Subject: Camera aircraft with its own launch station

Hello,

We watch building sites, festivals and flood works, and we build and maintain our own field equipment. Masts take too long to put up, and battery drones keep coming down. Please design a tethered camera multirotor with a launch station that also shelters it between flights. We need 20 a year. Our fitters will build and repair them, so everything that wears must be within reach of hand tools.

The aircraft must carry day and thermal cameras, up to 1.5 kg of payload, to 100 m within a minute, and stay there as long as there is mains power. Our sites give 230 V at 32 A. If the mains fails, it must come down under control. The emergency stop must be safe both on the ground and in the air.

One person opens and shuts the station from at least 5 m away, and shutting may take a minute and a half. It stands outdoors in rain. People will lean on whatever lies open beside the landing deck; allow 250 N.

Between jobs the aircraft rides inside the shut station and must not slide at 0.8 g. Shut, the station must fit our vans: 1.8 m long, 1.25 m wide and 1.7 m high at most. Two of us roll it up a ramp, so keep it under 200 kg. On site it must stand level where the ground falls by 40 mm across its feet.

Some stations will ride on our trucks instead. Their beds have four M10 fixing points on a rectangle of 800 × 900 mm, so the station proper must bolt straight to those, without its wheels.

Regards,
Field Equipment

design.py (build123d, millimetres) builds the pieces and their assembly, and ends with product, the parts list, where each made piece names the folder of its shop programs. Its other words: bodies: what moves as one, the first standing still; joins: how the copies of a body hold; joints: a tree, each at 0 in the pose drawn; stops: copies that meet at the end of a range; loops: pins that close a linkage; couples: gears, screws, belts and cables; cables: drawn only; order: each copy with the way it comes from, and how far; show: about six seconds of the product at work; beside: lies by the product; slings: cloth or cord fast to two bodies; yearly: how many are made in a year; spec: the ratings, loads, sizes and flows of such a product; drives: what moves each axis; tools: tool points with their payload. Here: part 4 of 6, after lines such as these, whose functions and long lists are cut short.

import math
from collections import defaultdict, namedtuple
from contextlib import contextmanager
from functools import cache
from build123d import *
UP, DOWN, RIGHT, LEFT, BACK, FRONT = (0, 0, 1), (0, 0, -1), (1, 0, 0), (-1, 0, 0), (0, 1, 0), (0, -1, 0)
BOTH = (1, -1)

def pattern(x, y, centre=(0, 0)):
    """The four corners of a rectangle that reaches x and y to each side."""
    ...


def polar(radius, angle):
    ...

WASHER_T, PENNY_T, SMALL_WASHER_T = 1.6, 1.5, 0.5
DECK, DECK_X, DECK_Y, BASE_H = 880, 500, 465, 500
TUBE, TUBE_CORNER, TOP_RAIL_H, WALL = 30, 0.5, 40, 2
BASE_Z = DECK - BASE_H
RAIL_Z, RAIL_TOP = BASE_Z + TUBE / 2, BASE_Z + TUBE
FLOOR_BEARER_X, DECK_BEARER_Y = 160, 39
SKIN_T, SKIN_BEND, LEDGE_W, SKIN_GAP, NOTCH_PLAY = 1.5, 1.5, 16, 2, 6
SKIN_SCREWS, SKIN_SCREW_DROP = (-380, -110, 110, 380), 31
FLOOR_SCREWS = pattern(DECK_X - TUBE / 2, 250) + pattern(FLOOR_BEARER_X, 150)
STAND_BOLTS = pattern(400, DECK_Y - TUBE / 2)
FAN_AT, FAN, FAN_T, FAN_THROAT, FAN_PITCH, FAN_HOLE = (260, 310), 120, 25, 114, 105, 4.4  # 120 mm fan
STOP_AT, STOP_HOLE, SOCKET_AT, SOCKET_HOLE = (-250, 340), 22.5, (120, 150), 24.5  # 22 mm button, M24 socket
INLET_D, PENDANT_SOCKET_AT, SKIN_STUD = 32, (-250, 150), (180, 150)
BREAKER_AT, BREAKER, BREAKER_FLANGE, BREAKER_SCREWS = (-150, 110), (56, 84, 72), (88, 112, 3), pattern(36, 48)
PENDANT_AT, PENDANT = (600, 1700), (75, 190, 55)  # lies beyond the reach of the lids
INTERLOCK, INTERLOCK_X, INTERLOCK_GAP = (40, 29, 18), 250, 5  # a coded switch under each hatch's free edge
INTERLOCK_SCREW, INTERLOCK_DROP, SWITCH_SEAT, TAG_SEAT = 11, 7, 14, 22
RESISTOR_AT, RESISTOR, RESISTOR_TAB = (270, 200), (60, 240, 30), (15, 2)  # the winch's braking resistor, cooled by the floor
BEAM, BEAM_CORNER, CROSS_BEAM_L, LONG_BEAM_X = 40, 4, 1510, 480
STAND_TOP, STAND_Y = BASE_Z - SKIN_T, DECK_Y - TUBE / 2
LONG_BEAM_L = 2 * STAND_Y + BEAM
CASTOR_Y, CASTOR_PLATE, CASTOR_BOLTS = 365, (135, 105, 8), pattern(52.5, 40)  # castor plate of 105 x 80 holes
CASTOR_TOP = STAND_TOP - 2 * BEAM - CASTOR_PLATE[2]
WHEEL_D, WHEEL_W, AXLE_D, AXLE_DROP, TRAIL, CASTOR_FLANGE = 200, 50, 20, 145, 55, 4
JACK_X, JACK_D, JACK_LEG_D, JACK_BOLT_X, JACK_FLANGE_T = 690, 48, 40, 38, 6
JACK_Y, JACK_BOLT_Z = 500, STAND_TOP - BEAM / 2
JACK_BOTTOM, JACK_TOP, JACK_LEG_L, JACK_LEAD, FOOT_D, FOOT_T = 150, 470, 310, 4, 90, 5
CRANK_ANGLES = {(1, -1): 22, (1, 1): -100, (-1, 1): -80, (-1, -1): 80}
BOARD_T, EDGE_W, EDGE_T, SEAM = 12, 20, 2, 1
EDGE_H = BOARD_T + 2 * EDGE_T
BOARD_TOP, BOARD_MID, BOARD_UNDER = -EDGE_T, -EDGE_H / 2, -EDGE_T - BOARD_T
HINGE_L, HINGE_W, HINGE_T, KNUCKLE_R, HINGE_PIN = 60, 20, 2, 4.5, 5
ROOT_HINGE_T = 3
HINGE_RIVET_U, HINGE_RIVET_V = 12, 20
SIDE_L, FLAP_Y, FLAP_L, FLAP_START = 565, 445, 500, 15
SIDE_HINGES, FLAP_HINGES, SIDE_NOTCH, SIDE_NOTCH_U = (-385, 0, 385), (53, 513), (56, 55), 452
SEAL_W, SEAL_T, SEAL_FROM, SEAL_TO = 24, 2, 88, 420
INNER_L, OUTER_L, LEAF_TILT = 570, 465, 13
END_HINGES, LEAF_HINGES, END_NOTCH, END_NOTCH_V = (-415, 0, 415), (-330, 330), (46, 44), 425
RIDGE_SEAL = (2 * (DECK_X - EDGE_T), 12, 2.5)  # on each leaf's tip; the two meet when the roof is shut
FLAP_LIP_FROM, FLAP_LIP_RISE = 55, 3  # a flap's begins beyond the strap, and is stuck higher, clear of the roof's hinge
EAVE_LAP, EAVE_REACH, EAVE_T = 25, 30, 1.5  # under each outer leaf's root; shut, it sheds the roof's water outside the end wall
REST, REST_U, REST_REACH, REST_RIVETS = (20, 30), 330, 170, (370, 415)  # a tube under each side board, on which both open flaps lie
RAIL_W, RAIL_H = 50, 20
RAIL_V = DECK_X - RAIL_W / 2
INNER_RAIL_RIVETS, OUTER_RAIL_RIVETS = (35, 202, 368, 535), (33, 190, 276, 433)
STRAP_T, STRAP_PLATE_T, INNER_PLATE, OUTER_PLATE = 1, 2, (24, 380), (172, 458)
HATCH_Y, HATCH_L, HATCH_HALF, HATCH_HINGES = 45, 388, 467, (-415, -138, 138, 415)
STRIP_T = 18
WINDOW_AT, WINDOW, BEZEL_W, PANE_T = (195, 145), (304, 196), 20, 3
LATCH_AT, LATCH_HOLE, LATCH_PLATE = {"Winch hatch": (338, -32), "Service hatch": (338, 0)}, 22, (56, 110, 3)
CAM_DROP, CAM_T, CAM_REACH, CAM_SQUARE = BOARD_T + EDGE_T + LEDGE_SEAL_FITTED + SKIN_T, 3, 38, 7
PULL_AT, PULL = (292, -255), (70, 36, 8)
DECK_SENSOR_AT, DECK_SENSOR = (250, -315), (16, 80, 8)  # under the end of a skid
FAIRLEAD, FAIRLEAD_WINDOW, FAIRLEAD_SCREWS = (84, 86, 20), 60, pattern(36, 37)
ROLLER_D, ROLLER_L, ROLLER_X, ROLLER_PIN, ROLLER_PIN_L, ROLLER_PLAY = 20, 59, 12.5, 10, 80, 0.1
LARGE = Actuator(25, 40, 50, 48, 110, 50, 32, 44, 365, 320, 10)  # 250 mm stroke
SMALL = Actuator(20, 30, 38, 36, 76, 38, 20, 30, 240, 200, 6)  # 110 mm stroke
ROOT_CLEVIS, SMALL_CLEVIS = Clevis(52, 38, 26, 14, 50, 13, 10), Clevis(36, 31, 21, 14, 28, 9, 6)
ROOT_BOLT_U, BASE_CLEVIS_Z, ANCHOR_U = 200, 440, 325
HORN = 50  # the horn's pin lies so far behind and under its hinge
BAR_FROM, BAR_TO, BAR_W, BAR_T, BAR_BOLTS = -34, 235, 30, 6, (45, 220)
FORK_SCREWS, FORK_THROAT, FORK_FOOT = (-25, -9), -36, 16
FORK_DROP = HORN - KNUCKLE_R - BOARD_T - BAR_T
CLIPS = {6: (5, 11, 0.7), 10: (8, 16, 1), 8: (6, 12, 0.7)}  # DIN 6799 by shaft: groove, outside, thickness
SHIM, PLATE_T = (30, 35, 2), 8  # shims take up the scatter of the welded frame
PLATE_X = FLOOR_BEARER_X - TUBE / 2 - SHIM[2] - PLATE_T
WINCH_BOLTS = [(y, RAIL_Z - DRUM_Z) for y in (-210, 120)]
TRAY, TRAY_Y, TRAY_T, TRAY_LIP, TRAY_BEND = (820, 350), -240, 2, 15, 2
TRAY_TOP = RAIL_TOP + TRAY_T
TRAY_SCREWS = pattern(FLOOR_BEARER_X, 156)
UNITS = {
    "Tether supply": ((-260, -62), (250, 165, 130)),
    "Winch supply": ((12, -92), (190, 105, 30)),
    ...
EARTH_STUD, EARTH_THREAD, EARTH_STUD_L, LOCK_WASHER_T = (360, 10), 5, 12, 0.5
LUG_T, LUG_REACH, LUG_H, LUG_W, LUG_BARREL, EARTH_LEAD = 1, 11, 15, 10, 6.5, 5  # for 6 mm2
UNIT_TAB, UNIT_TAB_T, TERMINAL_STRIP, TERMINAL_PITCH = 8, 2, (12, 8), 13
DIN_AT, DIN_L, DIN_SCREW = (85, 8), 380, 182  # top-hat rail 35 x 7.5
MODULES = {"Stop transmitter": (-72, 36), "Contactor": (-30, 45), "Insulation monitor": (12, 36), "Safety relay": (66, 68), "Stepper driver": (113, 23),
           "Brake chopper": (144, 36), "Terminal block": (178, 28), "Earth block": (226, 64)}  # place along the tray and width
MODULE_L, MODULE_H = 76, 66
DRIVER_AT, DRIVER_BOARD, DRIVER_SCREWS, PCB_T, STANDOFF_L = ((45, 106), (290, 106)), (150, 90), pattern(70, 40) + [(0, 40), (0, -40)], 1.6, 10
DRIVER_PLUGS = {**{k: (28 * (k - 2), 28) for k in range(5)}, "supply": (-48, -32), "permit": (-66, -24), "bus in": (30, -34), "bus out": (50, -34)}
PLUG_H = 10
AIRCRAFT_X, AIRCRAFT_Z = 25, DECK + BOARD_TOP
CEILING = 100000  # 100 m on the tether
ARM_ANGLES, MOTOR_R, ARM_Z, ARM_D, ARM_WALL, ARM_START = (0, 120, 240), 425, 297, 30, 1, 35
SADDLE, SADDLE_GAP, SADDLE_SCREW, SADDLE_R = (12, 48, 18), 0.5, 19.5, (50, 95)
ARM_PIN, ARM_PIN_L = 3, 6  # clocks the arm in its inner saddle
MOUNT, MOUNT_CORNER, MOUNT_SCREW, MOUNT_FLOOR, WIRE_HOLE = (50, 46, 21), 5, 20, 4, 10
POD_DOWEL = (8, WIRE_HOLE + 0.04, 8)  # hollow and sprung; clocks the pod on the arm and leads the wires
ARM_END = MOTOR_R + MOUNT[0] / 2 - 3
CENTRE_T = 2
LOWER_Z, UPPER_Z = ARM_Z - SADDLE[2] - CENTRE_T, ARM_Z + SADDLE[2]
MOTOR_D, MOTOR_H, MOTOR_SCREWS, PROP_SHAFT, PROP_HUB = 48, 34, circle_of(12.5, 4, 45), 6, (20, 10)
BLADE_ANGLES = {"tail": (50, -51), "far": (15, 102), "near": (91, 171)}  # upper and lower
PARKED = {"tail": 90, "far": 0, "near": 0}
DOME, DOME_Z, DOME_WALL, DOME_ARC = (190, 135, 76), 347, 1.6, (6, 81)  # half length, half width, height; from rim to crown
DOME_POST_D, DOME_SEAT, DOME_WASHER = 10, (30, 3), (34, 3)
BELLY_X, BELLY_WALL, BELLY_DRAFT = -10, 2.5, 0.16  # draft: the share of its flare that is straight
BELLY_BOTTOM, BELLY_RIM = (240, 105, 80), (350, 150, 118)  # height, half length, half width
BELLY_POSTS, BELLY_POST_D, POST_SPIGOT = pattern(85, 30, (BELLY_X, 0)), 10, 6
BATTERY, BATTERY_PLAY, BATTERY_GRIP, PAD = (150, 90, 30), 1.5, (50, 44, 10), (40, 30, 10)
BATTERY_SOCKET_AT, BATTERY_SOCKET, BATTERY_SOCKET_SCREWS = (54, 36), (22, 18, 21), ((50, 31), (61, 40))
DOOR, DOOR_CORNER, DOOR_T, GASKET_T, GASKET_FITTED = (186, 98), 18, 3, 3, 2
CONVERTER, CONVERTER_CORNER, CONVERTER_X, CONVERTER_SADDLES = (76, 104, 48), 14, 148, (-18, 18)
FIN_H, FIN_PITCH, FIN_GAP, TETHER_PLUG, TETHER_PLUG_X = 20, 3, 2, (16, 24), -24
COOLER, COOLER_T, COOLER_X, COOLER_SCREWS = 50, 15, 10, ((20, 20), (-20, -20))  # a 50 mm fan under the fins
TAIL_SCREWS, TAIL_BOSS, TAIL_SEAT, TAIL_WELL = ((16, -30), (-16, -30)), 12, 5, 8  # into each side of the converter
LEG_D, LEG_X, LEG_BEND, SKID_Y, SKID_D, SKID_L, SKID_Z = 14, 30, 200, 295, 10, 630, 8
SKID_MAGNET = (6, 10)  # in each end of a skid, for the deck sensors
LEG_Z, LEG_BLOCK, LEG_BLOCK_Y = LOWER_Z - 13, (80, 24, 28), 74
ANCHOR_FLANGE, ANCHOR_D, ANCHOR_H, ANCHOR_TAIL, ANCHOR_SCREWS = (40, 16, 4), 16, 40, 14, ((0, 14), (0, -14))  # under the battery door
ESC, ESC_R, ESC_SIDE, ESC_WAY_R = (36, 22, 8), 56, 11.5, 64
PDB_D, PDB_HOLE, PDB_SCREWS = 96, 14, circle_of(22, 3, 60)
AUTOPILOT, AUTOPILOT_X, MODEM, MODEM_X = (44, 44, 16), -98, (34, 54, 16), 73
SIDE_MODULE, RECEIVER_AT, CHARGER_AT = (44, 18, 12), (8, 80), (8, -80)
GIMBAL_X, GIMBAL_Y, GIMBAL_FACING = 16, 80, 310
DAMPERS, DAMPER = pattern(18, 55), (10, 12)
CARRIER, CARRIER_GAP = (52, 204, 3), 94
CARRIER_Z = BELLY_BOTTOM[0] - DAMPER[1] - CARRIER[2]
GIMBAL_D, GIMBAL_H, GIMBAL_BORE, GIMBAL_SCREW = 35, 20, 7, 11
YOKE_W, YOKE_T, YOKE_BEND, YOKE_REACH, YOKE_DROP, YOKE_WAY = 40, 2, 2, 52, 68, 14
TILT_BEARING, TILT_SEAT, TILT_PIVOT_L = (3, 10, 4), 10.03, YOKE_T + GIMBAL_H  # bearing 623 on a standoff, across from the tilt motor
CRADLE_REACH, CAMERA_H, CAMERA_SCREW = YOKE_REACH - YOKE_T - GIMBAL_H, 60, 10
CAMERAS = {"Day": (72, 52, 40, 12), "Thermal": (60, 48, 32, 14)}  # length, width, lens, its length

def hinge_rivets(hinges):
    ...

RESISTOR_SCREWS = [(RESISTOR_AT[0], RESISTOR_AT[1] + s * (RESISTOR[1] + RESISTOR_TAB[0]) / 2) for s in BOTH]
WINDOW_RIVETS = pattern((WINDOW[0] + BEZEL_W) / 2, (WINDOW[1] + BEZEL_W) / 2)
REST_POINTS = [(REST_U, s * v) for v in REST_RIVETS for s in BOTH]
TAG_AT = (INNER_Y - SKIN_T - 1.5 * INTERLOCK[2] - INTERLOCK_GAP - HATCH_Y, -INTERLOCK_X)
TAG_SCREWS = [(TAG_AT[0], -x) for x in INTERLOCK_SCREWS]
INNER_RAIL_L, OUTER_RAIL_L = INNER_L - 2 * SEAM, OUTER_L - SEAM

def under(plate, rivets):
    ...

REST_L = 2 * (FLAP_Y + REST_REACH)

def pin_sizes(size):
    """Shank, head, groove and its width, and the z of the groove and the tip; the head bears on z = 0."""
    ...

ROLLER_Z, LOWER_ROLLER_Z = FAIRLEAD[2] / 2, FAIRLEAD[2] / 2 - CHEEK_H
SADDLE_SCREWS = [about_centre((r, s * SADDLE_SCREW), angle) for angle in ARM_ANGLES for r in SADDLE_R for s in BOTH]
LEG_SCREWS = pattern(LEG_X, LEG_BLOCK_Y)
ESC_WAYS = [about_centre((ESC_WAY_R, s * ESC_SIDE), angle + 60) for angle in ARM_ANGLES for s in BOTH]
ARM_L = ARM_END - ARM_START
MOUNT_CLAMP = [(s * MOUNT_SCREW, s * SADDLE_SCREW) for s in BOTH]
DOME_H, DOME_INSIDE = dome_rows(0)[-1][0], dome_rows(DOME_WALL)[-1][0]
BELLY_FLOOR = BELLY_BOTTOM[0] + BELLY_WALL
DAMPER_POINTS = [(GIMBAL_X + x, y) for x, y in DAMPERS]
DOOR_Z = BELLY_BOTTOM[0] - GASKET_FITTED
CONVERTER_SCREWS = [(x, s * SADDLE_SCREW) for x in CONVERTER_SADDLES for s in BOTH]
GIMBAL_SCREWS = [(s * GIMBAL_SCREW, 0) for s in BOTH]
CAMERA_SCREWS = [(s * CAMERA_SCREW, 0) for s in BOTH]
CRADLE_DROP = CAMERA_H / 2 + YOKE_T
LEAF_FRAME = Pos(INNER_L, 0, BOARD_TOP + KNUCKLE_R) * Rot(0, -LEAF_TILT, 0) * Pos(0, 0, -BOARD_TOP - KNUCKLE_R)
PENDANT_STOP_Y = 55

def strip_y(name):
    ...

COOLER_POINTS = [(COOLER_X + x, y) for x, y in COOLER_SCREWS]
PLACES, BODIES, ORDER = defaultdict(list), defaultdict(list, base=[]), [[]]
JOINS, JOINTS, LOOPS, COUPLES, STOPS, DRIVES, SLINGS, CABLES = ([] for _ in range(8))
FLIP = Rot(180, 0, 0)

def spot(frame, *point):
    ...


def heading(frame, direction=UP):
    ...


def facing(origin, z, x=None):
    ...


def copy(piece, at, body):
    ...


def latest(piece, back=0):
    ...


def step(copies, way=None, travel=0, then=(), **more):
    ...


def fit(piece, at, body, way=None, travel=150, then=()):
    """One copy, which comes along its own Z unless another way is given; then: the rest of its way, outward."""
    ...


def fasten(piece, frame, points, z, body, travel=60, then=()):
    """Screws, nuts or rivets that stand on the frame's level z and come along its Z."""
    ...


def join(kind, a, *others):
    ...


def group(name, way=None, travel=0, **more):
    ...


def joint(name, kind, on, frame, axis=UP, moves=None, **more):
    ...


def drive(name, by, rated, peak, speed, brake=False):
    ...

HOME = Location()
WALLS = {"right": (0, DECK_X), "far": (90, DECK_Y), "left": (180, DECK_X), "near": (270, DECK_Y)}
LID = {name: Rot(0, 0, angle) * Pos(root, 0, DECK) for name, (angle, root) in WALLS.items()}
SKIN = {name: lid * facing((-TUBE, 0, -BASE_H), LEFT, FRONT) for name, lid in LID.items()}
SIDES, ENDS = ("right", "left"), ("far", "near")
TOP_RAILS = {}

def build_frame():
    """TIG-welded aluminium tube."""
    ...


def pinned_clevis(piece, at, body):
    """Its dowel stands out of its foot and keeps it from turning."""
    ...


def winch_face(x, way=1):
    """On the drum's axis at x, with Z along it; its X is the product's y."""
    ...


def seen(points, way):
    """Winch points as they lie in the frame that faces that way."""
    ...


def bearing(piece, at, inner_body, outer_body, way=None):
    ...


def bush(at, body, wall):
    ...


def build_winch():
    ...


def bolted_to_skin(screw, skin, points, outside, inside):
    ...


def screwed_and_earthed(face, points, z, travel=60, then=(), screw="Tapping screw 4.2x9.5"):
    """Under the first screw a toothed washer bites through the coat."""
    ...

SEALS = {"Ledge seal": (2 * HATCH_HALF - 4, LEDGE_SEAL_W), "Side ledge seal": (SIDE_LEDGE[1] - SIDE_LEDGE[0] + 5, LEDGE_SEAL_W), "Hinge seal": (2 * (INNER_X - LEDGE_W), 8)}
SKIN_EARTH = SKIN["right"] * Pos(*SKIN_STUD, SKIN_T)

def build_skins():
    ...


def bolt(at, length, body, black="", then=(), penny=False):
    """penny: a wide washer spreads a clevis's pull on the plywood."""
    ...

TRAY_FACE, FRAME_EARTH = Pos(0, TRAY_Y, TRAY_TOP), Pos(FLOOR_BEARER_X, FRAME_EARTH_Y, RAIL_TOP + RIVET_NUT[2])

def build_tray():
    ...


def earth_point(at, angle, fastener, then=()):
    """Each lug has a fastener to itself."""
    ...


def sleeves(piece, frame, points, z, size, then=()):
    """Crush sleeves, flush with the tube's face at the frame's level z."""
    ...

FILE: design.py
def build_stand():
    """MAG-welded steel tube."""
    cross = [fit("Cross beam", Pos(0, STAND_Y, STAND_TOP - BEAM / 2), "base")]
    for s in BOTH:
        beam = fit("Long beam", Pos(s * LONG_BEAM_X, 0, STAND_TOP - 1.5 * BEAM) * Rot(0, 0, 90), "base", DOWN)
        join("weld", beam, *[fit("Castor plate", Pos(s * LONG_BEAM_X, k * CASTOR_Y, CASTOR_TOP), "base", DOWN) for k in BOTH])
    cross.append(fit("Cross beam", Pos(0, -STAND_Y, STAND_TOP - BEAM / 2) * Rot(0, 0, 180), "base"))
    for beam in cross:
        join("weld", beam, "Long beam-1", "Long beam-2")
    for piece, length in (("Cross beam", CROSS_BEAM_L), ("Long beam", LONG_BEAM_L)):
        for k, at in enumerate(PLACES[piece]):
            for s in BOTH:
                join("press", fit("Beam plug", at * facing((s * length / 2, 0, 0), (s, 0, 0), BACK), "base"), f"{piece}-{k + 1}")
    for k, (x, y) in enumerate(pattern(LONG_BEAM_X, CASTOR_Y), 1):
        top = Pos(x, y, CASTOR_TOP)
        fork = top * Rot(0, 0, 180)
        wheel = fork * facing((TRAIL, 0, -AXLE_DROP), BACK)
        unit = [copy("Castor top", top, "base"), copy("Castor fork", fork, f"castor {k}"), copy("Castor wheel", wheel, f"wheel {k}")]
        step(unit, DOWN, 60)
        for s in BOTH:
            fasten("Cap screw M8x12", top * FLIP, [p for p in CASTOR_BOLTS if p[1] * s > 0], CASTOR_FLANGE, "base", 13, [(0, -s * 60, 0), (0, 0, -CASTOR_TOP)])
        joint(f"castor {k}", "hinge", "base", top, holds_by=unit[:2])
        joint(f"wheel {k}", "hinge", f"castor {k}", wheel, holds_by=unit[1:])
    for k, ((i, j), angle) in enumerate(CRANK_ANGLES.items(), 1):
        foot = Pos(i * JACK_X, j * JACK_Y, 0)
        at = foot * Rot(0, 0, 90 + 90 * j)
        tube, leg, crank = copy("Jack tube", at, "base"), copy("Jack leg", foot, f"jack {k}"), copy("Jack crank", foot * Rot(0, 0, angle), f"crank {k}")
        step([tube, leg, crank], (0, j, 0), 60)
        face = at * facing((0, JACK_Y - STAND_Y - BEAM / 2, JACK_BOLT_Z), FRONT, RIGHT)
        points = [(s * JACK_BOLT_X, 0) for s in BOTH]
        sleeves("Beam sleeve", face * FLIP, points, BEAM, BEAM)
        fasten("Cap screw M10x60", face, points, JACK_FLANGE_T, "base", 80)
        fasten("Lock nut M10", face * FLIP, points, BEAM, "base")
        joint(f"jack {k}", "slide", "base", foot, range=[0, JACK_BOTTOM - FOOT_T], holds_by=[crank, leg])
        joint(f"crank {k}", "hinge", "base", foot * Pos(0, 0, JACK_TOP))
        COUPLES.append({"follows": f"crank {k}", "drive": f"jack {k}", "ratio": 360 / JACK_LEAD, "between": [crank, leg], "unit": True})
        STOPS.append({"joint": f"jack {k}", "at": JACK_BOTTOM - FOOT_T, "between": [leg, tube]})


def edge(piece, frame, a, b, body, panel, flipped=False):
    """An edging from a to b, bonded over the edge of the board that lies to the right."""
    along = Vector(*b) - Vector(*a)
    middle = (Vector(*a) + Vector(*b)) / 2 + Vector(0, 0, BOARD_MID)
    at = frame * facing(middle, DOWN if flipped else UP, along)
    join("glue", fit(piece, at, body, heading(at, BACK), 40), panel)


def lip(piece, frame, a, b, body, edging, rise=0):
    """A seal from a to b on the back of the edging that was fitted last."""
    along = Vector(*b) - Vector(*a)
    at = frame * facing((Vector(*a) + Vector(*b)) / 2 + Vector(0, 0, rise), UP, along)
    join("glue", fit(piece, at, body, heading(at, BACK), 40), latest(edging))


def hinges(axis, places, fixed, moving, angle=0, kind=""):
    """axis: a frame on the pin, with Y along it."""
    for v in places:
        step([copy(f"{kind}Hinge leaf".capitalize(), axis * Pos(0, v, 0), fixed),
              copy(f"{kind}Hinge wing".capitalize(), axis * Rot(0, -angle, 0) * Pos(0, v, 0), moving)], heading(axis * Rot(0, -angle, 0)), 40)


def rivet_hinges(axis, places, way, under, body, black="", t=HINGE_T):
    """under: the thickness that lies under the leaf (way -1) or the wing (1)."""
    points = [(way * HINGE_RIVET_U, v) for v in hinge_rivets(places)]
    fasten(f"{black}Rivet 4x{t + under}".capitalize(), axis, points, t - KNUCKLE_R, body)


def rivet_to_tube(rivet, axis, places, tube, t=HINGE_T):
    """Blind rivets, set from above, hold the leaves on a closed tube."""
    join("stake", tube, *fasten(rivet, axis, [(-HINGE_RIVET_U, v) for v in hinge_rivets(places)], t - KNUCKLE_R, "base"))


HATCHES = {piece: (end, Rot(0, 0, WALLS[end][0]) * Pos(HATCH_Y, 0, DECK)) for end, piece in zip(ENDS, LATCH_AT)}


def build_hatch(piece):
    """It is pushed in under the ledge with its latch shut."""
    end, frame = HATCHES[piece]
    body, latch = f"{end} hatch", frame * Pos(*LATCH_AT[piece], BOARD_TOP)
    with group(body, path=[heading(frame, (-15, 0, 0)), [0, 0, 60]]):
        panel = fit(piece, frame * Pos(0, 0, BOARD_MID), body)
        corners = [(SEAM, -HATCH_HALF), (SEAM, HATCH_HALF), (HATCH_L, HATCH_HALF), (HATCH_L, -HATCH_HALF)]
        for k, edging in enumerate(("Hatch hinge edging", "Hatch end edging", "Hatch front edging", "Hatch end edging")):
            edge(edging, frame, corners[k], corners[(k + 1) % 4], body, panel)
        if piece == "Winch hatch":
            window = frame * Pos(*WINDOW_AT)
            join("glue", fit("Window pane", window * Pos(0, 0, BOARD_TOP - PANE_T), body), panel)
            fit("Window bezel", window * Pos(0, 0, BOARD_TOP), body)
            fasten("Rivet 4x14", window, WINDOW_RIVETS, 0, body)
        else:
            join("glue", fit("Flush pull", frame * Pos(*PULL_AT, BOARD_TOP), body), panel)
        join("glue", fit("Deck sensor", frame * Pos(*DECK_SENSOR_AT, BOARD_UNDER) * FLIP, body), panel)
        fit("Hatch tag", frame * Pos(*TAG_AT, BOARD_UNDER) * FLIP, body)
        fasten("Tapping screw 4.2x32", frame * FLIP, [(u, -v) for u, v in TAG_SCREWS], TAG_SEAT - BOARD_UNDER, body)
        unit = [copy("Latch body", latch, body), copy("Latch handle", latch, f"{end} latch")]
        step(unit, UP, 60)
        fit("Latch nut", latch * FLIP * Pos(0, 0, BOARD_T), body)
        fit("Latch cam", latch * Pos(0, 0, -CAM_DROP), f"{end} latch", DOWN)
        fit("Button screw M5x8", latch * FLIP * Pos(0, 0, CAM_DROP + CAM_T), f"{end} latch")
    joint(f"{end} latch", "hinge", body, latch, holds_by=unit)


def build_deck():
    top = Pos(0, 0, DECK - STRIP_T)
    for k, s in enumerate(BOTH, 1):
        join("glue", fit("Hinge seal", top * Pos(0, s * (DECK_BEARER_Y + (TUBE - SEALS["Hinge seal"][1]) / 2), 0), "base"), f"Deck bearer-{k}")
    for piece in HATCHES:
        build_hatch(piece)
    with group("fairlead", UP, 60):
        frame = fit("Fairlead", top, "base")
        for k, (angle, z) in enumerate(((90, LOWER_ROLLER_Z), (270, LOWER_ROLLER_Z), (0, ROLLER_Z), (180, ROLLER_Z)), 1):
            axis = top * Rot(0, 0, angle) * facing((ROLLER_X, 0, z), BACK)
            fit("Roller", axis * Pos(0, 0, -ROLLER_L / 2), f"roller {k}", UP, 60)
            join("press", fit("Dowel", axis * Pos(0, 0, -ROLLER_PIN_L / 2), "base"), frame)
            joint(f"roller {k}", "hinge", "base", axis)
    fasten("Tapping screw 4.2x32", top, FAIRLEAD_SCREWS, FAIRLEAD[2], "base")
    for angle in (0, 180):
        fit("Deck strip", Rot(0, 0, angle) * Pos(0, 0, DECK - STRIP_T / 2), "base")
    for k, (end, frame) in enumerate(HATCHES.values(), 1):
        body, axis = f"{end} hatch", frame * Pos(0, 0, KNUCKLE_R)
        hinges(axis, HATCH_HINGES, "base", body)
        rivet_hinges(axis, HATCH_HINGES, 1, EDGE_H, body)
        rivet_to_tube("Blind rivet 4x30", axis, HATCH_HINGES, f"Deck bearer-{k}")
        joint(body, "hinge", "base", axis, FRONT, range=[0, 170], holds_by="hand", after={f"{end} latch": 90})


def pin(size, at, body):
    """Through a clevis along the frame's Y."""
    piece, way = ("Root pin", UP) if size is ROOT_CLEVIS else ("Small pin", DOWN)
    head = at * facing((0, -size.width / 2, 0), BACK, way)
    fit(piece, head, body, heading(head, DOWN), 60)
    fit(f"E-clip {CLIPS[size.pin][0]}", head * Pos(0, 0, pin_sizes(size)[4]), body, heading(head, RIGHT), 20)


ACTUATORS = {}


def actuator(name, size, rear, front, on, way, side=1):
    """Between two frames on its pins; side: where its motor lies along the pins."""
    span, piece = front.position - rear.position, "Root actuator" if size is LARGE else "Fold actuator"
    at = facing(rear.position, span.cross(Vector(heading(rear, (0, side, 0)))), span)
    unit = [copy(piece, at, f"{name} actuator"), copy(f"{piece} rod", at * Pos(span.length, 0, 0), f"{name} rod")]
    step(unit, way, 80)
    joint(f"{name} actuator", "hinge", on, rear, BACK)
    joint(f"{name} rod", "slide", f"{name} actuator", at, RIGHT)
    LOOPS.append({"between": [f"{name} rod", name], "at": spot(front, 0, 0, 0), "axis": heading(front, BACK)})
    ACTUATORS[name] = at
    return unit


def fold_drive(name, axis, angle, on, side=1, foot=0):
    """Horn and actuator under a flap or leaf; axis: a frame on its hinge, in line with the horn; foot: what lies under its clevis."""
    under = Pos(0, 0, -KNUCKLE_R - BOARD_T)
    moving = axis * Rot(0, -angle, 0) * under
    bar = moving * Pos(0, 0, -BAR_T)
    with group(f"{name} horn", heading(moving, DOWN), 60):
        fit("Horn bar", bar, name)
        fit("Horn fork", bar, name, heading(bar, DOWN))
        fasten("Sunk screw M6x16", moving, [(u, 0) for u in FORK_SCREWS], 0, name)
    for u in BAR_BOLTS:
        bolt(moving * Pos(u, 0, BOARD_T), 20, name)
    anchor = axis * under * Pos(-ANCHOR_U, 0, -foot)
    pinned_clevis("Small clevis", anchor * FLIP, on)
    bolt(anchor * Pos(0, 0, BOARD_T + foot), 40 if foot else 25, on, "Black " if foot else "", penny=True)
    rear, front = anchor * Pos(0, 0, -SMALL_CLEVIS.height), bar * Pos(-HORN, 0, -FORK_DROP)
    unit = actuator(name, SMALL, rear, front, on, heading(axis, DOWN), side)
    pin(SMALL_CLEVIS, rear, on)
    pin(SMALL_CLEVIS, front, name)
    drive(name, unit, 35, 37, 15, True)  # 750 N on the shortest arm, 50 mm


def hang_lid(wall, places, after):
    """Rivets the lid to the deck and pins its actuator."""
    lid, name = LID[wall], f"{wall} lid"
    axis = lid * Pos(0, 0, KNUCKLE_R)
    rivet_to_tube("Blind rivet 4x10", axis, places, TOP_RAILS[wall], ROOT_HINGE_T)  # a stalled actuator pulls on each with 990 N
    rear, front = lid * Pos(ROOT_CLEVIS.height, 0, BASE_CLEVIS_Z - DECK), lid * Pos(ROOT_BOLT_U, 0, BOARD_UNDER - ROOT_CLEVIS.height)
    unit = actuator(name, LARGE, rear, front, "base", heading(lid, (0.8, 0, -0.6)))
    pin(ROOT_CLEVIS, rear, "base")
    pin(ROOT_CLEVIS, front, name)
    joint(name, "hinge", "base", axis, FRONT, range=[0, 90], after=after)
    drive(name, unit, 150, 155, 4.5, True)  # 2,500 N on the shortest arm, 62 mm


def lid_root(wall, places, panel):
    lid, name = LID[wall], f"{wall} lid"
    pinned_clevis("Lid clevis", lid * Pos(ROOT_BOLT_U, 0, BOARD_UNDER) * FLIP, name)
    join("glue", latest("Lid clevis"), panel)
    bolt(lid * Pos(ROOT_BOLT_U, 0, BOARD_TOP), 25, name, penny=True)
    hinges(lid * Pos(0, 0, KNUCKLE_R), places, "base", name, kind="Root ")
    rivet_hinges(lid * Pos(0, 0, KNUCKLE_R), places, 1, EDGE_H, name, t=ROOT_HINGE_T)


PARK = {f"{arm} {level} rotor": PARKED[arm] - angle for arm, angles in BLADE_ANGLES.items() for level, angle in zip(("upper", "lower"), angles)}


def flap_name(wall, s):
    return f"{wall} {'far' if heading(LID[wall], (0, s, 0))[1] > 0 else 'near'} flap"


def build_side_lid(wall):
    lid, name, half = LID[wall], f"{wall} lid", FLAP_Y - SEAM
    with group(name, UP, 100):
        panel = fit("Side board", lid * Pos(0, 0, BOARD_MID), name)
        edge("Side root edging", lid, (SEAM, -half), (SEAM, half), name, panel)
        edge("Side edging", lid, (SIDE_L, half), (SIDE_L, -half), name, panel)
        lip("Side lip seal", lid, (SIDE_L, half), (SIDE_L, -half), name, "Side edging")
        leaves = {}
        for s in BOTH:
            flap, frame = flap_name(wall, s), lid * Pos(0, s * FLAP_Y, 0) * Rot(0, 0, 90 * s)
            axis, places = frame * Pos(0, 0, BOARD_TOP + KNUCKLE_R), [-s * u for u in FLAP_HINGES]
            join("glue", fit("Side notch plug", frame * Pos(-SEAM, -s * SIDE_NOTCH_U, BOARD_UNDER), name, travel=20), panel)
            hinges(axis, places, name, flap)
            rivet_hinges(axis, places, -1, BOARD_T, name)
            with group(flap, DOWN, 40):
                leaf = fit("Flap board", frame * Pos(0, 0, BOARD_MID) * (FLIP if s > 0 else HOME), flap)
                edge("Flap edging", frame, (SEAM, -s * SIDE_L), (FLAP_L, -s * SIDE_L), flap, leaf, s > 0)
                lip("Flap lip seal", frame, *[(u, -s * SIDE_L) for u in (FLAP_L, FLAP_LIP_FROM)][::s], flap, "Flap edging", FLAP_LIP_RISE)
                edge("Flap tip edging", frame, (FLAP_L, -s * FLAP_START), (FLAP_L, -s * SIDE_L), flap, leaf, s < 0)
            rivet_hinges(axis, places, 1, BOARD_T, flap)
            seal = fit("Seam seal", frame * Pos(0, -s * (SEAL_FROM + SEAL_TO) / 2, BOARD_TOP), name)
            join("glue", seal, panel, leaf)
            SLINGS.append([seal, name, flap])  # bonded 6 mm wide on each board; it stretches a quarter round the corner
            fold_drive(flap, axis * Pos(0, places[1], 0), 0, name, s)
            joint(flap, "hinge", name, axis, FRONT, range=[0, 90])
            leaves[flap] = leaf
        at = lid * Pos(REST_U, 0, BOARD_UNDER - REST[1] / 2) * Rot(0, 0, 90)
        rest = fit("Flap rest", at, name, DOWN, 60)
        join("glue", rest, panel)
        join("stake", rest, *fasten("Wide blind rivet 4x18", lid, REST_POINTS, BOARD_TOP, name))
        join("press", rest, *[fit("Rest plug", at * facing((s * REST_L / 2, 0, 0), (s, 0, 0), BACK), name, travel=30) for s in BOTH])
        STOPS.extend({"joint": flap, "at": 0, "between": [leaf, rest]} for flap, leaf in leaves.items())
        lid_root(wall, SIDE_HINGES, panel)
    hang_lid(wall, SIDE_HINGES, PARK)


def leaf_rails(piece, frame, length, body, panel):
    for s in BOTH:
        join("glue", fit(piece, frame * Pos(SEAM + length / 2, s * DECK_X, 0) * Rot(0, 0, 90 - 90 * s), body, heading(frame), 40), panel)


def build_end_lid(wall):
    lid, name, leaf, half = LID[wall], f"{wall} lid", f"{wall} leaf", DECK_X - RAIL_W
    outer, axis = lid * LEAF_FRAME, lid * Pos(INNER_L, 0, BOARD_TOP + KNUCKLE_R)
    with group(name, UP, 100):
        panel = fit("Inner leaf", lid * Pos(0, 0, BOARD_MID), name)
        edge("End root edging", lid, (SEAM, -half), (SEAM, half), name, panel)
        join("glue", panel, *fasten("End notch plug", lid, [(INNER_L - SEAM, s * END_NOTCH_V) for s in BOTH], BOARD_UNDER, name, 20))
        leaf_rails("Inner rail", lid, INNER_RAIL_L, name, panel)
        fasten("Rivet 4x14", lid, [(INNER_RAIL_RIVETS[-1], s * RAIL_V) for s in BOTH], 0, name)
        lid_root(wall, END_HINGES, panel)
        hinges(axis, LEAF_HINGES, name, leaf, LEAF_TILT, "Black ")
        rivet_hinges(axis, LEAF_HINGES, -1, BOARD_T, name, "Black ")
        with group(leaf, heading(outer, RIGHT), 60):
            panel = fit("Outer leaf", outer * Pos(0, 0, BOARD_MID), leaf)
            edge("Leaf tip edging", outer, (OUTER_L, half), (OUTER_L, -half), leaf, panel)
            leaf_rails("Outer rail", outer, OUTER_RAIL_L, leaf, panel)
            seal = fit("Ridge seal", outer * facing((OUTER_L, 0, -RIDGE_SEAL[1] / 2), RIGHT, BACK), leaf)
            join("glue", seal, latest("Leaf tip edging"))
            fasten("Rivet 4x14", outer, [(OUTER_RAIL_RIVETS[0], s * RAIL_V) for s in BOTH], 0, leaf)
        for place in (Pos(0, 0, BOARD_UNDER - EAVE_T), Pos(0, 0, BOARD_UNDER) * FLIP):
            join("glue", fit("Eave", outer * place, leaf, heading(outer, DOWN), 40), panel)
        rivet_hinges(axis * Rot(0, -LEAF_TILT, 0), LEAF_HINGES, 1, BOARD_T + EAVE_T, leaf, "Black ")
        for s in BOTH:
            SLINGS.append([fit("Strap", lid * Pos(0, s * RAIL_V, 0), name), name, leaf])
            for piece, frame, span, rivets, body in (("Inner strap plate", lid, INNER_PLATE, INNER_RAIL_RIVETS, name), ("Outer strap plate", outer, OUTER_PLATE, OUTER_RAIL_RIVETS, leaf)):
                fit(piece, frame * Pos(0, s * RAIL_V, STRAP_T), body)
                fasten("Rivet 4x17", frame, [(u, s * RAIL_V) for u in under(span, rivets)], STRAP_T + STRAP_PLATE_T, body)
        fold_drive(leaf, axis, LEAF_TILT, name, foot=ROOT_CLEVIS.base)
        joint(leaf, "hinge", name, axis, FRONT, range=[0, 90 - LEAF_TILT])
    hang_lid(wall, END_HINGES, PARK)


AIR = Pos(AIRCRAFT_X, 0, AIRCRAFT_Z)
ARMS = {name: AIR * Rot(0, 0, angle) * Pos(0, 0, ARM_Z) for name, angle in zip(BLADE_ANGLES, ARM_ANGLES)}
UPPER_FACE = AIR * Pos(0, 0, UPPER_Z + CENTRE_T)
PDB_Z = STANDOFF_L - CENTRE_T
UNDER_CONVERTER = ARMS["tail"] * Pos(CONVERTER_X, 0, -SADDLE[2] - CONVERTER[2]) * FLIP
CARRIER_AT = AIR * Pos(GIMBAL_X, 0, CARRIER_Z)
GIMBALS = {kind: CARRIER_AT * Pos(0, s * GIMBAL_Y, 0) for kind, s in zip(CAMERAS, (-1, 1))}


def rotor_frame(name, level):
    """On the pod's centre, with Z toward the propeller and X along its blades."""
    return Pos(spot(ARMS[name], MOTOR_R, 0, 0)) * Rot(0, 0, BLADE_ANGLES[name][level == "lower"]) * (FLIP if level == "lower" else HOME)


def build_arm(name):
    arm, pod = ARMS[name], ARMS[name] * Pos(MOTOR_R, 0, 0)
    tube = fit("Arm", arm * Pos(ARM_START + ARM_L / 2, 0, 0), "aircraft")
    join("glue", fit("Arm plug", arm * facing((ARM_END, 0, 0), RIGHT), "aircraft"), tube)
    mounts = []
    for level, half in (("upper", pod), ("lower", pod * FLIP)):
        rotor, seat = f"{name} {level} rotor", half * Pos(0, 0, MOUNT[2])
        with group(f"{name} {level} motor", heading(half), 40):
            mounts.append(fit("Motor mount", half, "aircraft"))
            join("press", mounts[-1], fit("Pod dowel", seat * Pos(0, 0, -POD_DOWEL[2]), "aircraft"))
            unit = [copy("Motor stator", seat, "aircraft"), copy("Motor rotor", rotor_frame(name, level) * Pos(0, 0, MOUNT[2]), rotor)]
            step(unit, heading(half), 30)
            fasten("Cap screw M3x8", seat * FLIP, MOTOR_SCREWS, MOUNT_FLOOR, "aircraft")
        joint(rotor, "hinge", "aircraft", pod)
        drive(rotor, unit, 0.9, 1.3, 54000)  # 9,000 rpm: the six lift 205 N, against 128 N with the payload and 100 m of taut tether
    for half in (pod, pod * FLIP):
        fasten("Cap screw M3x30", half, MOUNT_CLAMP, MOUNT[2], "aircraft")
    join("clamp", tube, *mounts)
    return tube


def build_gimbal(kind):
    top, pan, tilt = GIMBALS[kind], f"{kind.lower()} pan", f"{kind.lower()} tilt"
    yoke = top * Rot(0, 0, GIMBAL_FACING) * Pos(0, 0, -GIMBAL_H) * FLIP
    centre = top * Rot(0, 0, GIMBAL_FACING) * Pos(0, 0, -GIMBAL_H - YOKE_DROP)
    with group(pan, DOWN, 40):
        strip = fit("Gimbal yoke", yoke, pan)
        for at, way in (((0, 0, YOKE_T), UP), ((0, YOKE_REACH, YOKE_WAY), BACK), ((0, YOKE_REACH, YOKE_DROP), BACK)):
            bush(yoke * facing(at, way), pan, strip)
        motor = [copy("Gimbal stator", top * FLIP, "aircraft"), copy("Gimbal rotor", top * Rot(0, 0, GIMBAL_FACING) * FLIP, pan)]
        step(motor, UP, 30)
        fasten("Button screw M3x6", yoke, GIMBAL_SCREWS, YOKE_T, pan)
        drive(pan, motor, 0.1, 0.15, 60)
        side, idle = (centre * facing((0, s * (YOKE_T - YOKE_REACH), 0), BACK, RIGHT) for s in BOTH)
        with group(tilt, DOWN, 90):
            motor = [copy("Gimbal stator", side, pan), copy("Gimbal rotor", side, tilt)]
            step(motor)
            cradle = centre * Pos(0, 0, -CRADLE_DROP) * Rot(0, 0, 180)
            seat = fit("Camera cradle", cradle, tilt, heading(side))
            join("press", seat, fit("Tilt pivot", idle * Pos(0, 0, -TILT_PIVOT_L), tilt, heading(idle, DOWN), TILT_PIVOT_L))
            bush(cradle * facing((0, CRADLE_REACH - YOKE_T, CRADLE_DROP), FRONT), tilt, seat)
            fasten("Button screw M3x6", side, GIMBAL_SCREWS, GIMBAL_H + YOKE_T, tilt, 10, [(0, 0, 60)])
            step([copy(f"{kind} camera", centre, tilt), copy(f"{kind} lens", centre * facing((CAMERAS[kind][0] / 2, 0, 0), RIGHT), tilt)], UP, 60)
            fasten("Button screw M3x6", cradle * FLIP, CAMERA_SCREWS, 0, tilt)
        fasten("Button screw M3x6", side * FLIP, GIMBAL_SCREWS, YOKE_T, pan)
        join("glue", strip, bearing("Tilt bearing", idle, tilt, pan)[1])
        fit("Button screw M3x8", idle * Pos(0, 0, TILT_BEARING[2]), tilt, travel=20)
        drive(tilt, motor, 0.1, 0.15, 60)
    fasten("Button screw M3x8", top, GIMBAL_SCREWS, CARRIER[2], "aircraft")
    joint(pan, "hinge", "aircraft", top, range=[-170, 170])
    joint(tilt, "hinge", pan, centre, FRONT, range=[-90, 20])

def build_aircraft():
    body = "aircraft"
    fit("Belly", AIR, body)
    fasten("Belly post", AIR, BELLY_POSTS, DOOR_Z, body, 120)
    fasten("Damper", AIR * FLIP, DAMPER_POINTS, -BELLY_BOTTOM[0], body)
    fasten("Button screw M3x6", AIR, DAMPER_POINTS, BELLY_FLOOR, body, 120)
    with group("lower plate", UP, 120):
        plate = fit("Lower plate", AIR * Pos(0, 0, LOWER_Z), body)
        join("press", plate, *fasten("Clinch nut M3", AIR * FLIP, SADDLE_SCREWS, -LOWER_Z, body))
        join("glue", fit("Battery pad", AIR * Pos(0, 0, LOWER_Z) * FLIP, body), plate)
        fit("Battery socket", AIR * Pos(*BATTERY_SOCKET_AT, LOWER_Z), body, DOWN)
        fasten("Button screw M3x8", AIR, BATTERY_SOCKET_SCREWS, LOWER_Z + CENTRE_T, body)
        blocks = {s * SKID_Y: fit("Leg block", AIR * Rot(0, 0, 90 - 90 * s) * Pos(0, LEG_BLOCK_Y, LOWER_Z), body, DOWN) for s in BOTH}
        fasten("Button screw M4x12", AIR, [(0, s * LEG_BLOCK_Y) for s in BOTH], LOWER_Z + CENTRE_T, body)
    fasten("Button screw M3x6", AIR, BELLY_POSTS, LOWER_Z + CENTRE_T, body, 100)
    legs = {(x, y): fit("Leg", AIR * Pos(x, 0, 0) * Rot(0, 0, 0 if y > 0 else 180), body, (0, y / SKID_Y, 0), 80) for x, y in pattern(LEG_X, SKID_Y)}
    for (x, y), leg in legs.items():
        join("glue", leg, blocks[y])
    fasten("Button screw M4x30", AIR, LEG_SCREWS, LOWER_Z + CENTRE_T, body, 100)
    for s in BOTH:
        with group(f"skid {s}", DOWN, 30):
            skid = fit("Skid", AIR * Pos(0, s * SKID_Y, SKID_Z), body)
            for x in (LEG_X, -LEG_X):
                end = AIR * facing((x / LEG_X * (SKID_L / 2 - SKID_MAGNET[1]), s * SKID_Y, SKID_Z), (x, 0, 0))
                join("glue", fit("Skid magnet", end, body, travel=20), skid)
                join("glue", fit("Leg foot", AIR * Pos(x, s * SKID_Y, 0), body, (x / LEG_X, 0, 0), SKID_L / 2), skid, legs[x, s * SKID_Y])
                join("glue", fit("Skid cap", end * Pos(0, 0, SKID_MAGNET[1]), body, travel=20), skid)
    for angle in ARM_ANGLES:
        for s in BOTH:
            join("glue", fit("Speed controller", AIR * Rot(0, 0, angle + 60) * Pos(ESC_R, s * ESC_SIDE, LOWER_Z + CENTRE_T), body), plate)
    saddles, tubes = defaultdict(list), {}
    for name, arm in ARMS.items():
        saddles[name] += [fit("Saddle", arm * Pos(r, 0, 0) * FLIP, body, UP) for r in SADDLE_R]
        with group(f"{name} arm", heading(arm, RIGHT), 160):
            tubes[name] = build_arm(name)
        saddles[name] += [fit("Saddle", arm * Pos(r, 0, 0), body) for r in SADDLE_R]
        join("press", saddles[name][2], fit("Arm dowel", arm * Pos(SADDLE_R[0], 0, SADDLE[2] - ARM_PIN_L), body))
    with group("upper plate", UP, 80):
        plate = fit("Upper plate", AIR * Pos(0, 0, UPPER_Z), body)
        posts = [copy("Standoff", AIR * Pos(*p, UPPER_Z), body) for p in PDB_SCREWS]
        step(posts, DOWN, 20)
        join("press", plate, *posts)
        join("snap", plate, *fasten("Grommet", AIR, ESC_WAYS, UPPER_Z, body))
        fit("Power board", UPPER_FACE * Pos(0, 0, PDB_Z), body)
        fasten("Button screw M3x6", UPPER_FACE, PDB_SCREWS, PDB_Z + PCB_T, body)
        fit("Dome post", UPPER_FACE, body)
        fasten("Button screw M5x12", UPPER_FACE * FLIP, [(0, 0)], CENTRE_T, body)
    fasten("Cap screw M3x45", UPPER_FACE, SADDLE_SCREWS, 0, body, 120)
    autopilot = fit("Autopilot", UPPER_FACE * Pos(AUTOPILOT_X, 0), body)
    join("glue", plate, autopilot, fit("Air modem", UPPER_FACE * Pos(MODEM_X, 0), body))
    join("glue", plate, fit("Stop receiver", UPPER_FACE * Pos(*RECEIVER_AT), body), fit("Charger", UPPER_FACE * Pos(*CHARGER_AT), body))
    join("glue", autopilot, fit("Satellite antenna", UPPER_FACE * Pos(AUTOPILOT_X, 0, AUTOPILOT[2]), body))
    tail = ARMS["tail"] * Pos(CONVERTER_X, 0, 0)
    for half in (FLIP, HOME):
        saddles["tail"] += [fit("Saddle", tail * Pos(x, 0, 0) * half, body, travel=40) for x in CONVERTER_SADDLES]
    join("press", saddles["tail"][-4], fit("Arm dowel", tail * FLIP * Pos(CONVERTER_SADDLES[0], 0, SADDLE[2] - ARM_PIN_L), body, travel=40))
    with group("converter", DOWN, 60):
        fit("Converter", tail * Pos(0, 0, -SADDLE[2]), body)
        fit("Converter fan", UNDER_CONVERTER * Pos(COOLER_X, 0), body, travel=30)
        fasten("Button screw M3x20", UNDER_CONVERTER, [(x, -y) for x, y in COOLER_POINTS], COOLER_T, body)
    fasten("Cap screw M3x45", tail, CONVERTER_SCREWS, SADDLE[2], body)
    for s, half in zip(BOTH, ("Far tail pod", "Near tail pod")):
        fit(half, AIR, body, (0, s, 0), 100)
        end = tail * facing((0, s * CONVERTER[1] / 2, 0), (0, s, 0), (-s, 0, 0))
        fasten("Washer M3", end, TAIL_SCREWS, TAIL_SEAT, body, 40)
        fasten("Cap screw M3x12", end, TAIL_SCREWS, TAIL_SEAT + SMALL_WASHER_T, body, 40)
    fit("Tether plug", UNDER_CONVERTER * Pos(TETHER_PLUG_X, 0), body, travel=30)
    for name, tube in tubes.items():
        join("clamp", tube, *saddles[name])
    with group("gimbals", DOWN, 20):
        carrier = fit("Gimbal carrier", CARRIER_AT, body)
        for top in GIMBALS.values():
            bush(top * Pos(0, 0, CARRIER[2]), body, carrier)
        for kind in CAMERAS:
            build_gimbal(kind)
    fasten("Button screw M3x8", CARRIER_AT * FLIP, DAMPERS, 0, body, 15)
    fit("Battery", AIR * Pos(BELLY_X, 0, BELLY_BOTTOM[0]), body, DOWN, BATTERY[2] + 3, [(-300, 0, 0)])
    with group("battery door", path=[[0, 0, -6], [-300, 0, 0]]):
        door = fit("Battery door", AIR * Pos(0, 0, DOOR_Z - DOOR_T), body)
        join("press", door, *fasten("Clinch nut M4", AIR, ANCHOR_SCREWS, DOOR_Z, body))
        join("glue", door, fit("Door gasket", AIR * Pos(0, 0, DOOR_Z), body))
    fasten("Button screw M3x8", AIR * FLIP, BELLY_POSTS, DOOR_T - DOOR_Z, body, 25)
    fit("Tether anchor", AIR * Pos(0, 0, DOOR_Z - DOOR_T), body, DOWN, 30)
    fasten("Button screw M4x12", AIR * FLIP, ANCHOR_SCREWS, ANCHOR_FLANGE[2] + DOOR_T - DOOR_Z, body, 20)
    for name in ARMS:
        for level in ("upper", "lower"):
            hub = rotor_frame(name, level) * Pos(0, 0, MOUNT[2] + MOTOR_H + PROP_HUB[1] / 2)
            fit(f"{level.capitalize()} propeller", hub, f"{name} {level} rotor", travel=30)
            fit("Propeller nut", hub * Pos(0, 0, PROP_HUB[1] / 2), f"{name} {level} rotor", travel=30)
    crown = AIR * Pos(0, 0, DOME_Z + DOME_H)
    fit("Dome", AIR * Pos(0, 0, DOME_Z), body)
    fit("Dome washer", crown, body)
    fit("Button screw M5x12", crown * Pos(0, 0, DOME_WASHER[1]), body)
    # It only stands on the deck, and flies freely on its rotors while the winch keeps 15 N on the tether
    joint("climb", "slide", "base", AIR, moves=body, range=[0, CEILING], loose=True)


# Every machine screw without a lock nut goes in with medium thread-locker.
build_frame()
with group("winch", path=[[0, 0, TUBE], [0, 35, 0], [-2 * DECK_X, 0, 0]]):
    build_winch()
for way in BOTH:
    for point in seen(WINCH_BOLTS, way):
        fit("Winch shim", winch_face(way * (PLATE_X + PLATE_T), way) * Pos(*point), "base", DOWN, 60)
        bolt(winch_face(way * (FLOOR_BEARER_X + TUBE / 2), way) * Pos(*point), 45, "base")
build_skins()
with group("floor", DOWN, 150):
    fit("Floor", Pos(0, 0, STAND_TOP), "base")
    fit("Brake resistor", Pos(*RESISTOR_AT, BASE_Z), "base")
    bolted_to_skin("Button screw M4x12", Pos(0, 0, STAND_TOP), RESISTOR_SCREWS, 0, RESISTOR_TAB[1])
screwed_and_earthed(FLIP, FLOOR_SCREWS, -STAND_TOP)
with group("tray", UP, BASE_H):
    build_tray()
fasten("Tapping screw 4.2x9.5", TRAY_FACE, TRAY_SCREWS, 0, "base")
earth_point(FRAME_EARTH, 0, "Button screw M5x12", [(0, -100, 0), (0, 0, BASE_H)])
with group("stand", DOWN, 200):
    build_stand()
for s in BOTH:
    bolts = [p for p in STAND_BOLTS if p[1] * s > 0]
    sleeves("Rail sleeve", HOME, bolts, RAIL_TOP, TUBE, [(0, s * 100, 0)])
    fasten("Cap screw M10x90", HOME, bolts, RAIL_TOP, "base", 95, [(0, s * 100, 0)])
sleeves("Beam sleeve", FLIP, STAND_BOLTS, BEAM - STAND_TOP, BEAM)
fasten("Lock nut M10", FLIP, STAND_BOLTS, BEAM - STAND_TOP, "base")
build_deck()
for wall in SIDES:
    build_side_lid(wall)
for wall in ENDS:
    build_end_lid(wall)
with group("aircraft", UP, 100):
    build_aircraft()
with group("pendant", UP, 100):
    PENDANT_PARTS = [fit("Pendant", Pos(*PENDANT_AT), "base"), fit("Stop button", Pos(*PENDANT_AT) * Pos(0, PENDANT_STOP_Y, PENDANT[2]), "base")]


# ======== Cables

SHEATH, PALE, EARTH_GREEN, HIGH_VOLTAGE, SIGNAL = "black rubber", "#e6e2da plastic", "#7da82e plastic", "orange plastic", "grey plastic"
PLUS, POLE = "red rubber", 3.6  # half the pitch of an XT60 plug
BEND = 3.8  # bend radius in cable diameters
SHOULDER, SHOULDER_Y = MODULE_H - 18, 30


def run(body, d, *corners, frame=HOME, radius=None):
    """Points and headings along straight stretches with rounded corners."""
    corners = [Vector(spot(frame, *corner)) for corner in corners]
    ways = [(b - a).normalized() for a, b in zip(corners, corners[1:])]
    through = [(corners[0], ways[0])]
    for corner, into, out in zip(corners[1:], ways, ways[1:]):
        half, r = math.radians(into.get_angle(out)) / 2, radius or BEND * d
        middle = corner + (out - into) * r * math.tan(half / 2) / (2 * math.cos(half))
        through += [(corner - into * r * math.tan(half), into), (middle, (into + out).normalized()), (corner + out * r * math.tan(half), out)]
    through.append((corners[-1], ways[-1]))
    return [[body, [round(v, 2) for v in point], [round(v, 4) for v in way]] for k, (point, way) in enumerate(through)
            if k == 0 or (point - through[k - 1][0]).length > 0.5]


def cable(d, finish, *runs):
    """Between two runs it hangs free."""
    CABLES.append({"d": d, "finish": finish, "through": [point for stretch in runs for point in stretch]})


def lead(d, finish, *corners, body="base", frame=HOME):
    cable(d, finish, run(body, d, *corners, frame=frame))


def terminal(name, k=0, side=1):
    """The k-th terminal from the middle of a unit's strip or of a module's shoulder."""
    if name in UNITS:
        (x, y), size = UNITS[name]
        return spot(TRAY_FACE, x + k * TERMINAL_PITCH, y + strip_y(name), size[2] + TERMINAL_STRIP[1])
    return spot(TRAY_FACE, MODULES[name][0] + k * TERMINAL_PITCH / 2, DIN_AT[1] + side * SHOULDER_Y, SHOULDER)


def driver_plug(board, name):
    return spot(TRAY_FACE * Pos(*DRIVER_AT[board]), *DRIVER_PLUGS[name], STANDOFF_L - TRAY_T + PCB_T + PLUG_H)


LOWEST_LAYER = TRAY_TOP + 170


def level():
    """Cables cross the tray in layers."""
    return LOWEST_LAYER + 6 * (len(CABLES) % 6)


def over(point, z):
    return point[0], point[1], z


def across(d, a, b, z, along_x=True):
    """From above a to above b, square where there is room for the bend."""
    knee = [(b[0], a[1], z) if along_x else (a[0], b[1], z)] if min(abs(a[0] - b[0]), abs(a[1] - b[1])) > 2 * BEND * d else []
    return [over(a, z), *knee, over(b, z)]


def link(d, finish, a, b):
    lead(d, finish, a, *across(d, a, b, level()), b)


def to_skin(d, wall, start, point, depth):
    """From a terminal on the tray to a place on a skin, which it meets square."""
    z, skin = level(), SKIN[wall]
    inside, end = spot(skin, *point, depth + BEND * d + 1), spot(skin, *point, depth)
    if wall == "far":
        bypass = (-PLATE_X - 120 - 4 * (z - LOWEST_LAYER) / 3, inside[1])
        return [start, *across(d, start, bypass, z), over(inside, z), inside, end]
    return [start, *across(d, start, inside, z, wall in SIDES and inside[1] > start[1]), inside, end]


def lug(at, angle):
    """The mouth of the lug on an earth point."""
    return spot(at, *polar(LUG_REACH, angle), LOCK_WASHER_T + LUG_H)


def wire_mains():
    skin, back = SKIN["right"], BREAKER[2] + 45
    line, load = ((BREAKER_AT[0], BREAKER_AT[1] + 25 * s) for s in (-1, 1))
    lead(10, SHEATH, (*SOCKET_AT, 28), (*SOCKET_AT, back), (*line, back), (*line, BREAKER[2]), frame=skin)
    start, end = spot(skin, *load, BREAKER[2]), terminal("Contactor", 1)
    lead(10, SHEATH, start, (start[0] - 100, *start[1:]), (start[0] - 100, end[1], start[2]), over(end, start[2]), end)
    link(5, SHEATH, terminal("Contactor", 2, -1), terminal("Control supply", -5))
    link(5, SHEATH, terminal("Contactor", 0, -1), terminal("Winch supply", 4))
    link(10, SHEATH, terminal("Contactor", -2), terminal("Tether supply", 7))


def wire_earth():
    """A star from the earth block, one wire to each terminal."""
    d = EARTH_LEAD
    for k, start in ((4, spot(SKIN["right"], SOCKET_AT[0] + 9, SOCKET_AT[1], 28)), (2.5, lug(SKIN_EARTH, 0))):
        end = terminal("Earth block", k, 1 if k == 4 else -1)
        lead(d, EARTH_GREEN, start, (end[0], *start[1:]), over(end, start[2]), end)
    link(d, EARTH_GREEN, terminal("Earth block", 2.5), lug(TRAY_FACE * Pos(*EARTH_STUD), 180))
    link(d, EARTH_GREEN, terminal("Earth block", 1), lug(FRAME_EARTH, 0))
    link(d, EARTH_GREEN, terminal("Earth block", -1), terminal("Tether supply", 8.5))
    for k, end in ((1, terminal("Control supply", -3.5)), (-1, terminal("Winch supply", 5.5)), (-2.5, terminal("Insulation monitor", 2, -1))):
        link(3, EARTH_GREEN, terminal("Earth block", k, -1), end)


def wire_stops():
    link(3, SIGNAL, terminal("Safety relay", -4.5), terminal("Contactor", 3))
    link(4, SIGNAL, terminal("Safety relay", -3.5), terminal("Stop transmitter", 0))
    link(3, SIGNAL, terminal("Safety relay", -2.5), terminal("Winch drive", 1))
    link(3, SIGNAL, terminal("Safety relay", -4.5, -1), terminal("Insulation monitor", -2))
    link(3, SIGNAL, terminal("Safety relay", 4.5, -1), terminal("Brake chopper", -2, -1))
    link(3, SIGNAL, terminal("Safety relay", -1.5), terminal("Station computer", 1.5))
    for board in range(2):
        link(3, SIGNAL, terminal("Safety relay", 3.5 + board), driver_plug(board, "permit"))
    for k, wall in zip(BOTH, SIDES):
        lead(4, SIGNAL, *to_skin(4, wall, terminal("Safety relay", k / 2), STOP_AT, SKIN_T + 45))
    lead(4, SIGNAL, *to_skin(4, "right", terminal("Safety relay", 1.5), PENDANT_SOCKET_AT, 28))
    d, (x, y), socket = 6, PENDANT_AT, spot(SKIN["right"], *PENDANT_SOCKET_AT, 8)
    gland = y - PENDANT[1] / 2 - 20
    lead(d, SHEATH, socket, (socket[0] + 180, *socket[1:]), (socket[0] + 180, socket[1], d / 2), (JACK_X + 110, JACK_Y, d / 2), (JACK_X + 110, y - 700, d / 2),
         (x, y - 400, d / 2), (x, gland - 120, d / 2), (x, gland - 30, PENDANT[2] / 2), (x, gland, PENDANT[2] / 2))
    for k, (end, frame) in enumerate(HATCHES.values()):
        (u, v), w = DECK_SENSOR_AT, BOARD_UNDER - DECK_SENSOR[2] / 2
        post, relay = spot(frame, 60, v, -160), terminal("Safety relay", 1.5 - k, -1)
        cable(3, SIGNAL, run(f"{end} hatch", 3, (u - DECK_SENSOR[0] / 2, v, w), (60, v, w), (60, v, w - 30), frame=frame),
              run("base", 3, post, *across(3, post, relay, LOWEST_LAYER + 40, False), relay))
        switch = spot(SKIN[end], INTERLOCK_X, BASE_H - SKIN_SCREW_DROP - INTERLOCK_DROP - INTERLOCK[1] / 2, SKIN_T + INTERLOCK[2] / 2)
        link(4, SIGNAL, terminal("Safety relay", 3.5 - k, -1), switch)


def wire_supplies():
    link(4, HIGH_VOLTAGE, terminal("Tether supply", 5), terminal("Insulation monitor", 0, -1))
    link(6, SHEATH, terminal("Winch supply", -5), terminal("Winch drive", 3))
    link(6, SHEATH, terminal("Brake chopper", -1.5), terminal("Winch drive", 4))
    start, end = terminal("Brake chopper", 1.5), (RESISTOR_AT[0] - RESISTOR[0] / 3, RESISTOR_AT[1] - RESISTOR[1] / 2, BASE_Z + RESISTOR[2] / 2)
    down = (end[0], end[1] - 60, end[2])
    lead(6, SHEATH, start, *across(6, start, down, level()), down, end)
    link(6, SHEATH, terminal("Control supply", -2), terminal("Terminal block", 1, -1))
    link(5, SHEATH, terminal("Terminal block", 1), terminal("Safety relay", -3.5, -1))
    link(4, SHEATH, terminal("Terminal block", -1), terminal("Station computer", 4))
    link(4, SHEATH, terminal("Safety relay", -2.5, -1), terminal("Stepper driver", 1))
    for board in range(2):
        link(4, SHEATH, terminal("Safety relay", 2.5 - 4 * board, 1 - 2 * board), driver_plug(board, "supply"))
    for k, end in enumerate((terminal("Winch drive", 2), terminal("Tether supply", -2), terminal("Insulation monitor"), terminal("Stepper driver", -1), driver_plug(0, "bus in"))):
        link(3, SIGNAL, terminal("Station computer", k - 1), end)
    link(3, SIGNAL, driver_plug(0, "bus out"), driver_plug(1, "bus in"))
    for k, wall in zip(BOTH, SIDES):
        fan = to_skin(3, wall, terminal("Terminal block", -k, -1), (FAN_AT[0] + FAN_PITCH / 2 - 12, FAN_AT[1] + FAN / 2 - 3), SKIN_T + FAN_T)
        lead(3, SHEATH, *fan)
    socket, start = spot(SKIN["left"], *SOCKET_AT, 28), terminal("Station computer", -4)
    lead(5, SIGNAL, start, over(start, socket[2]), (start[0], socket[1], socket[2]), socket)
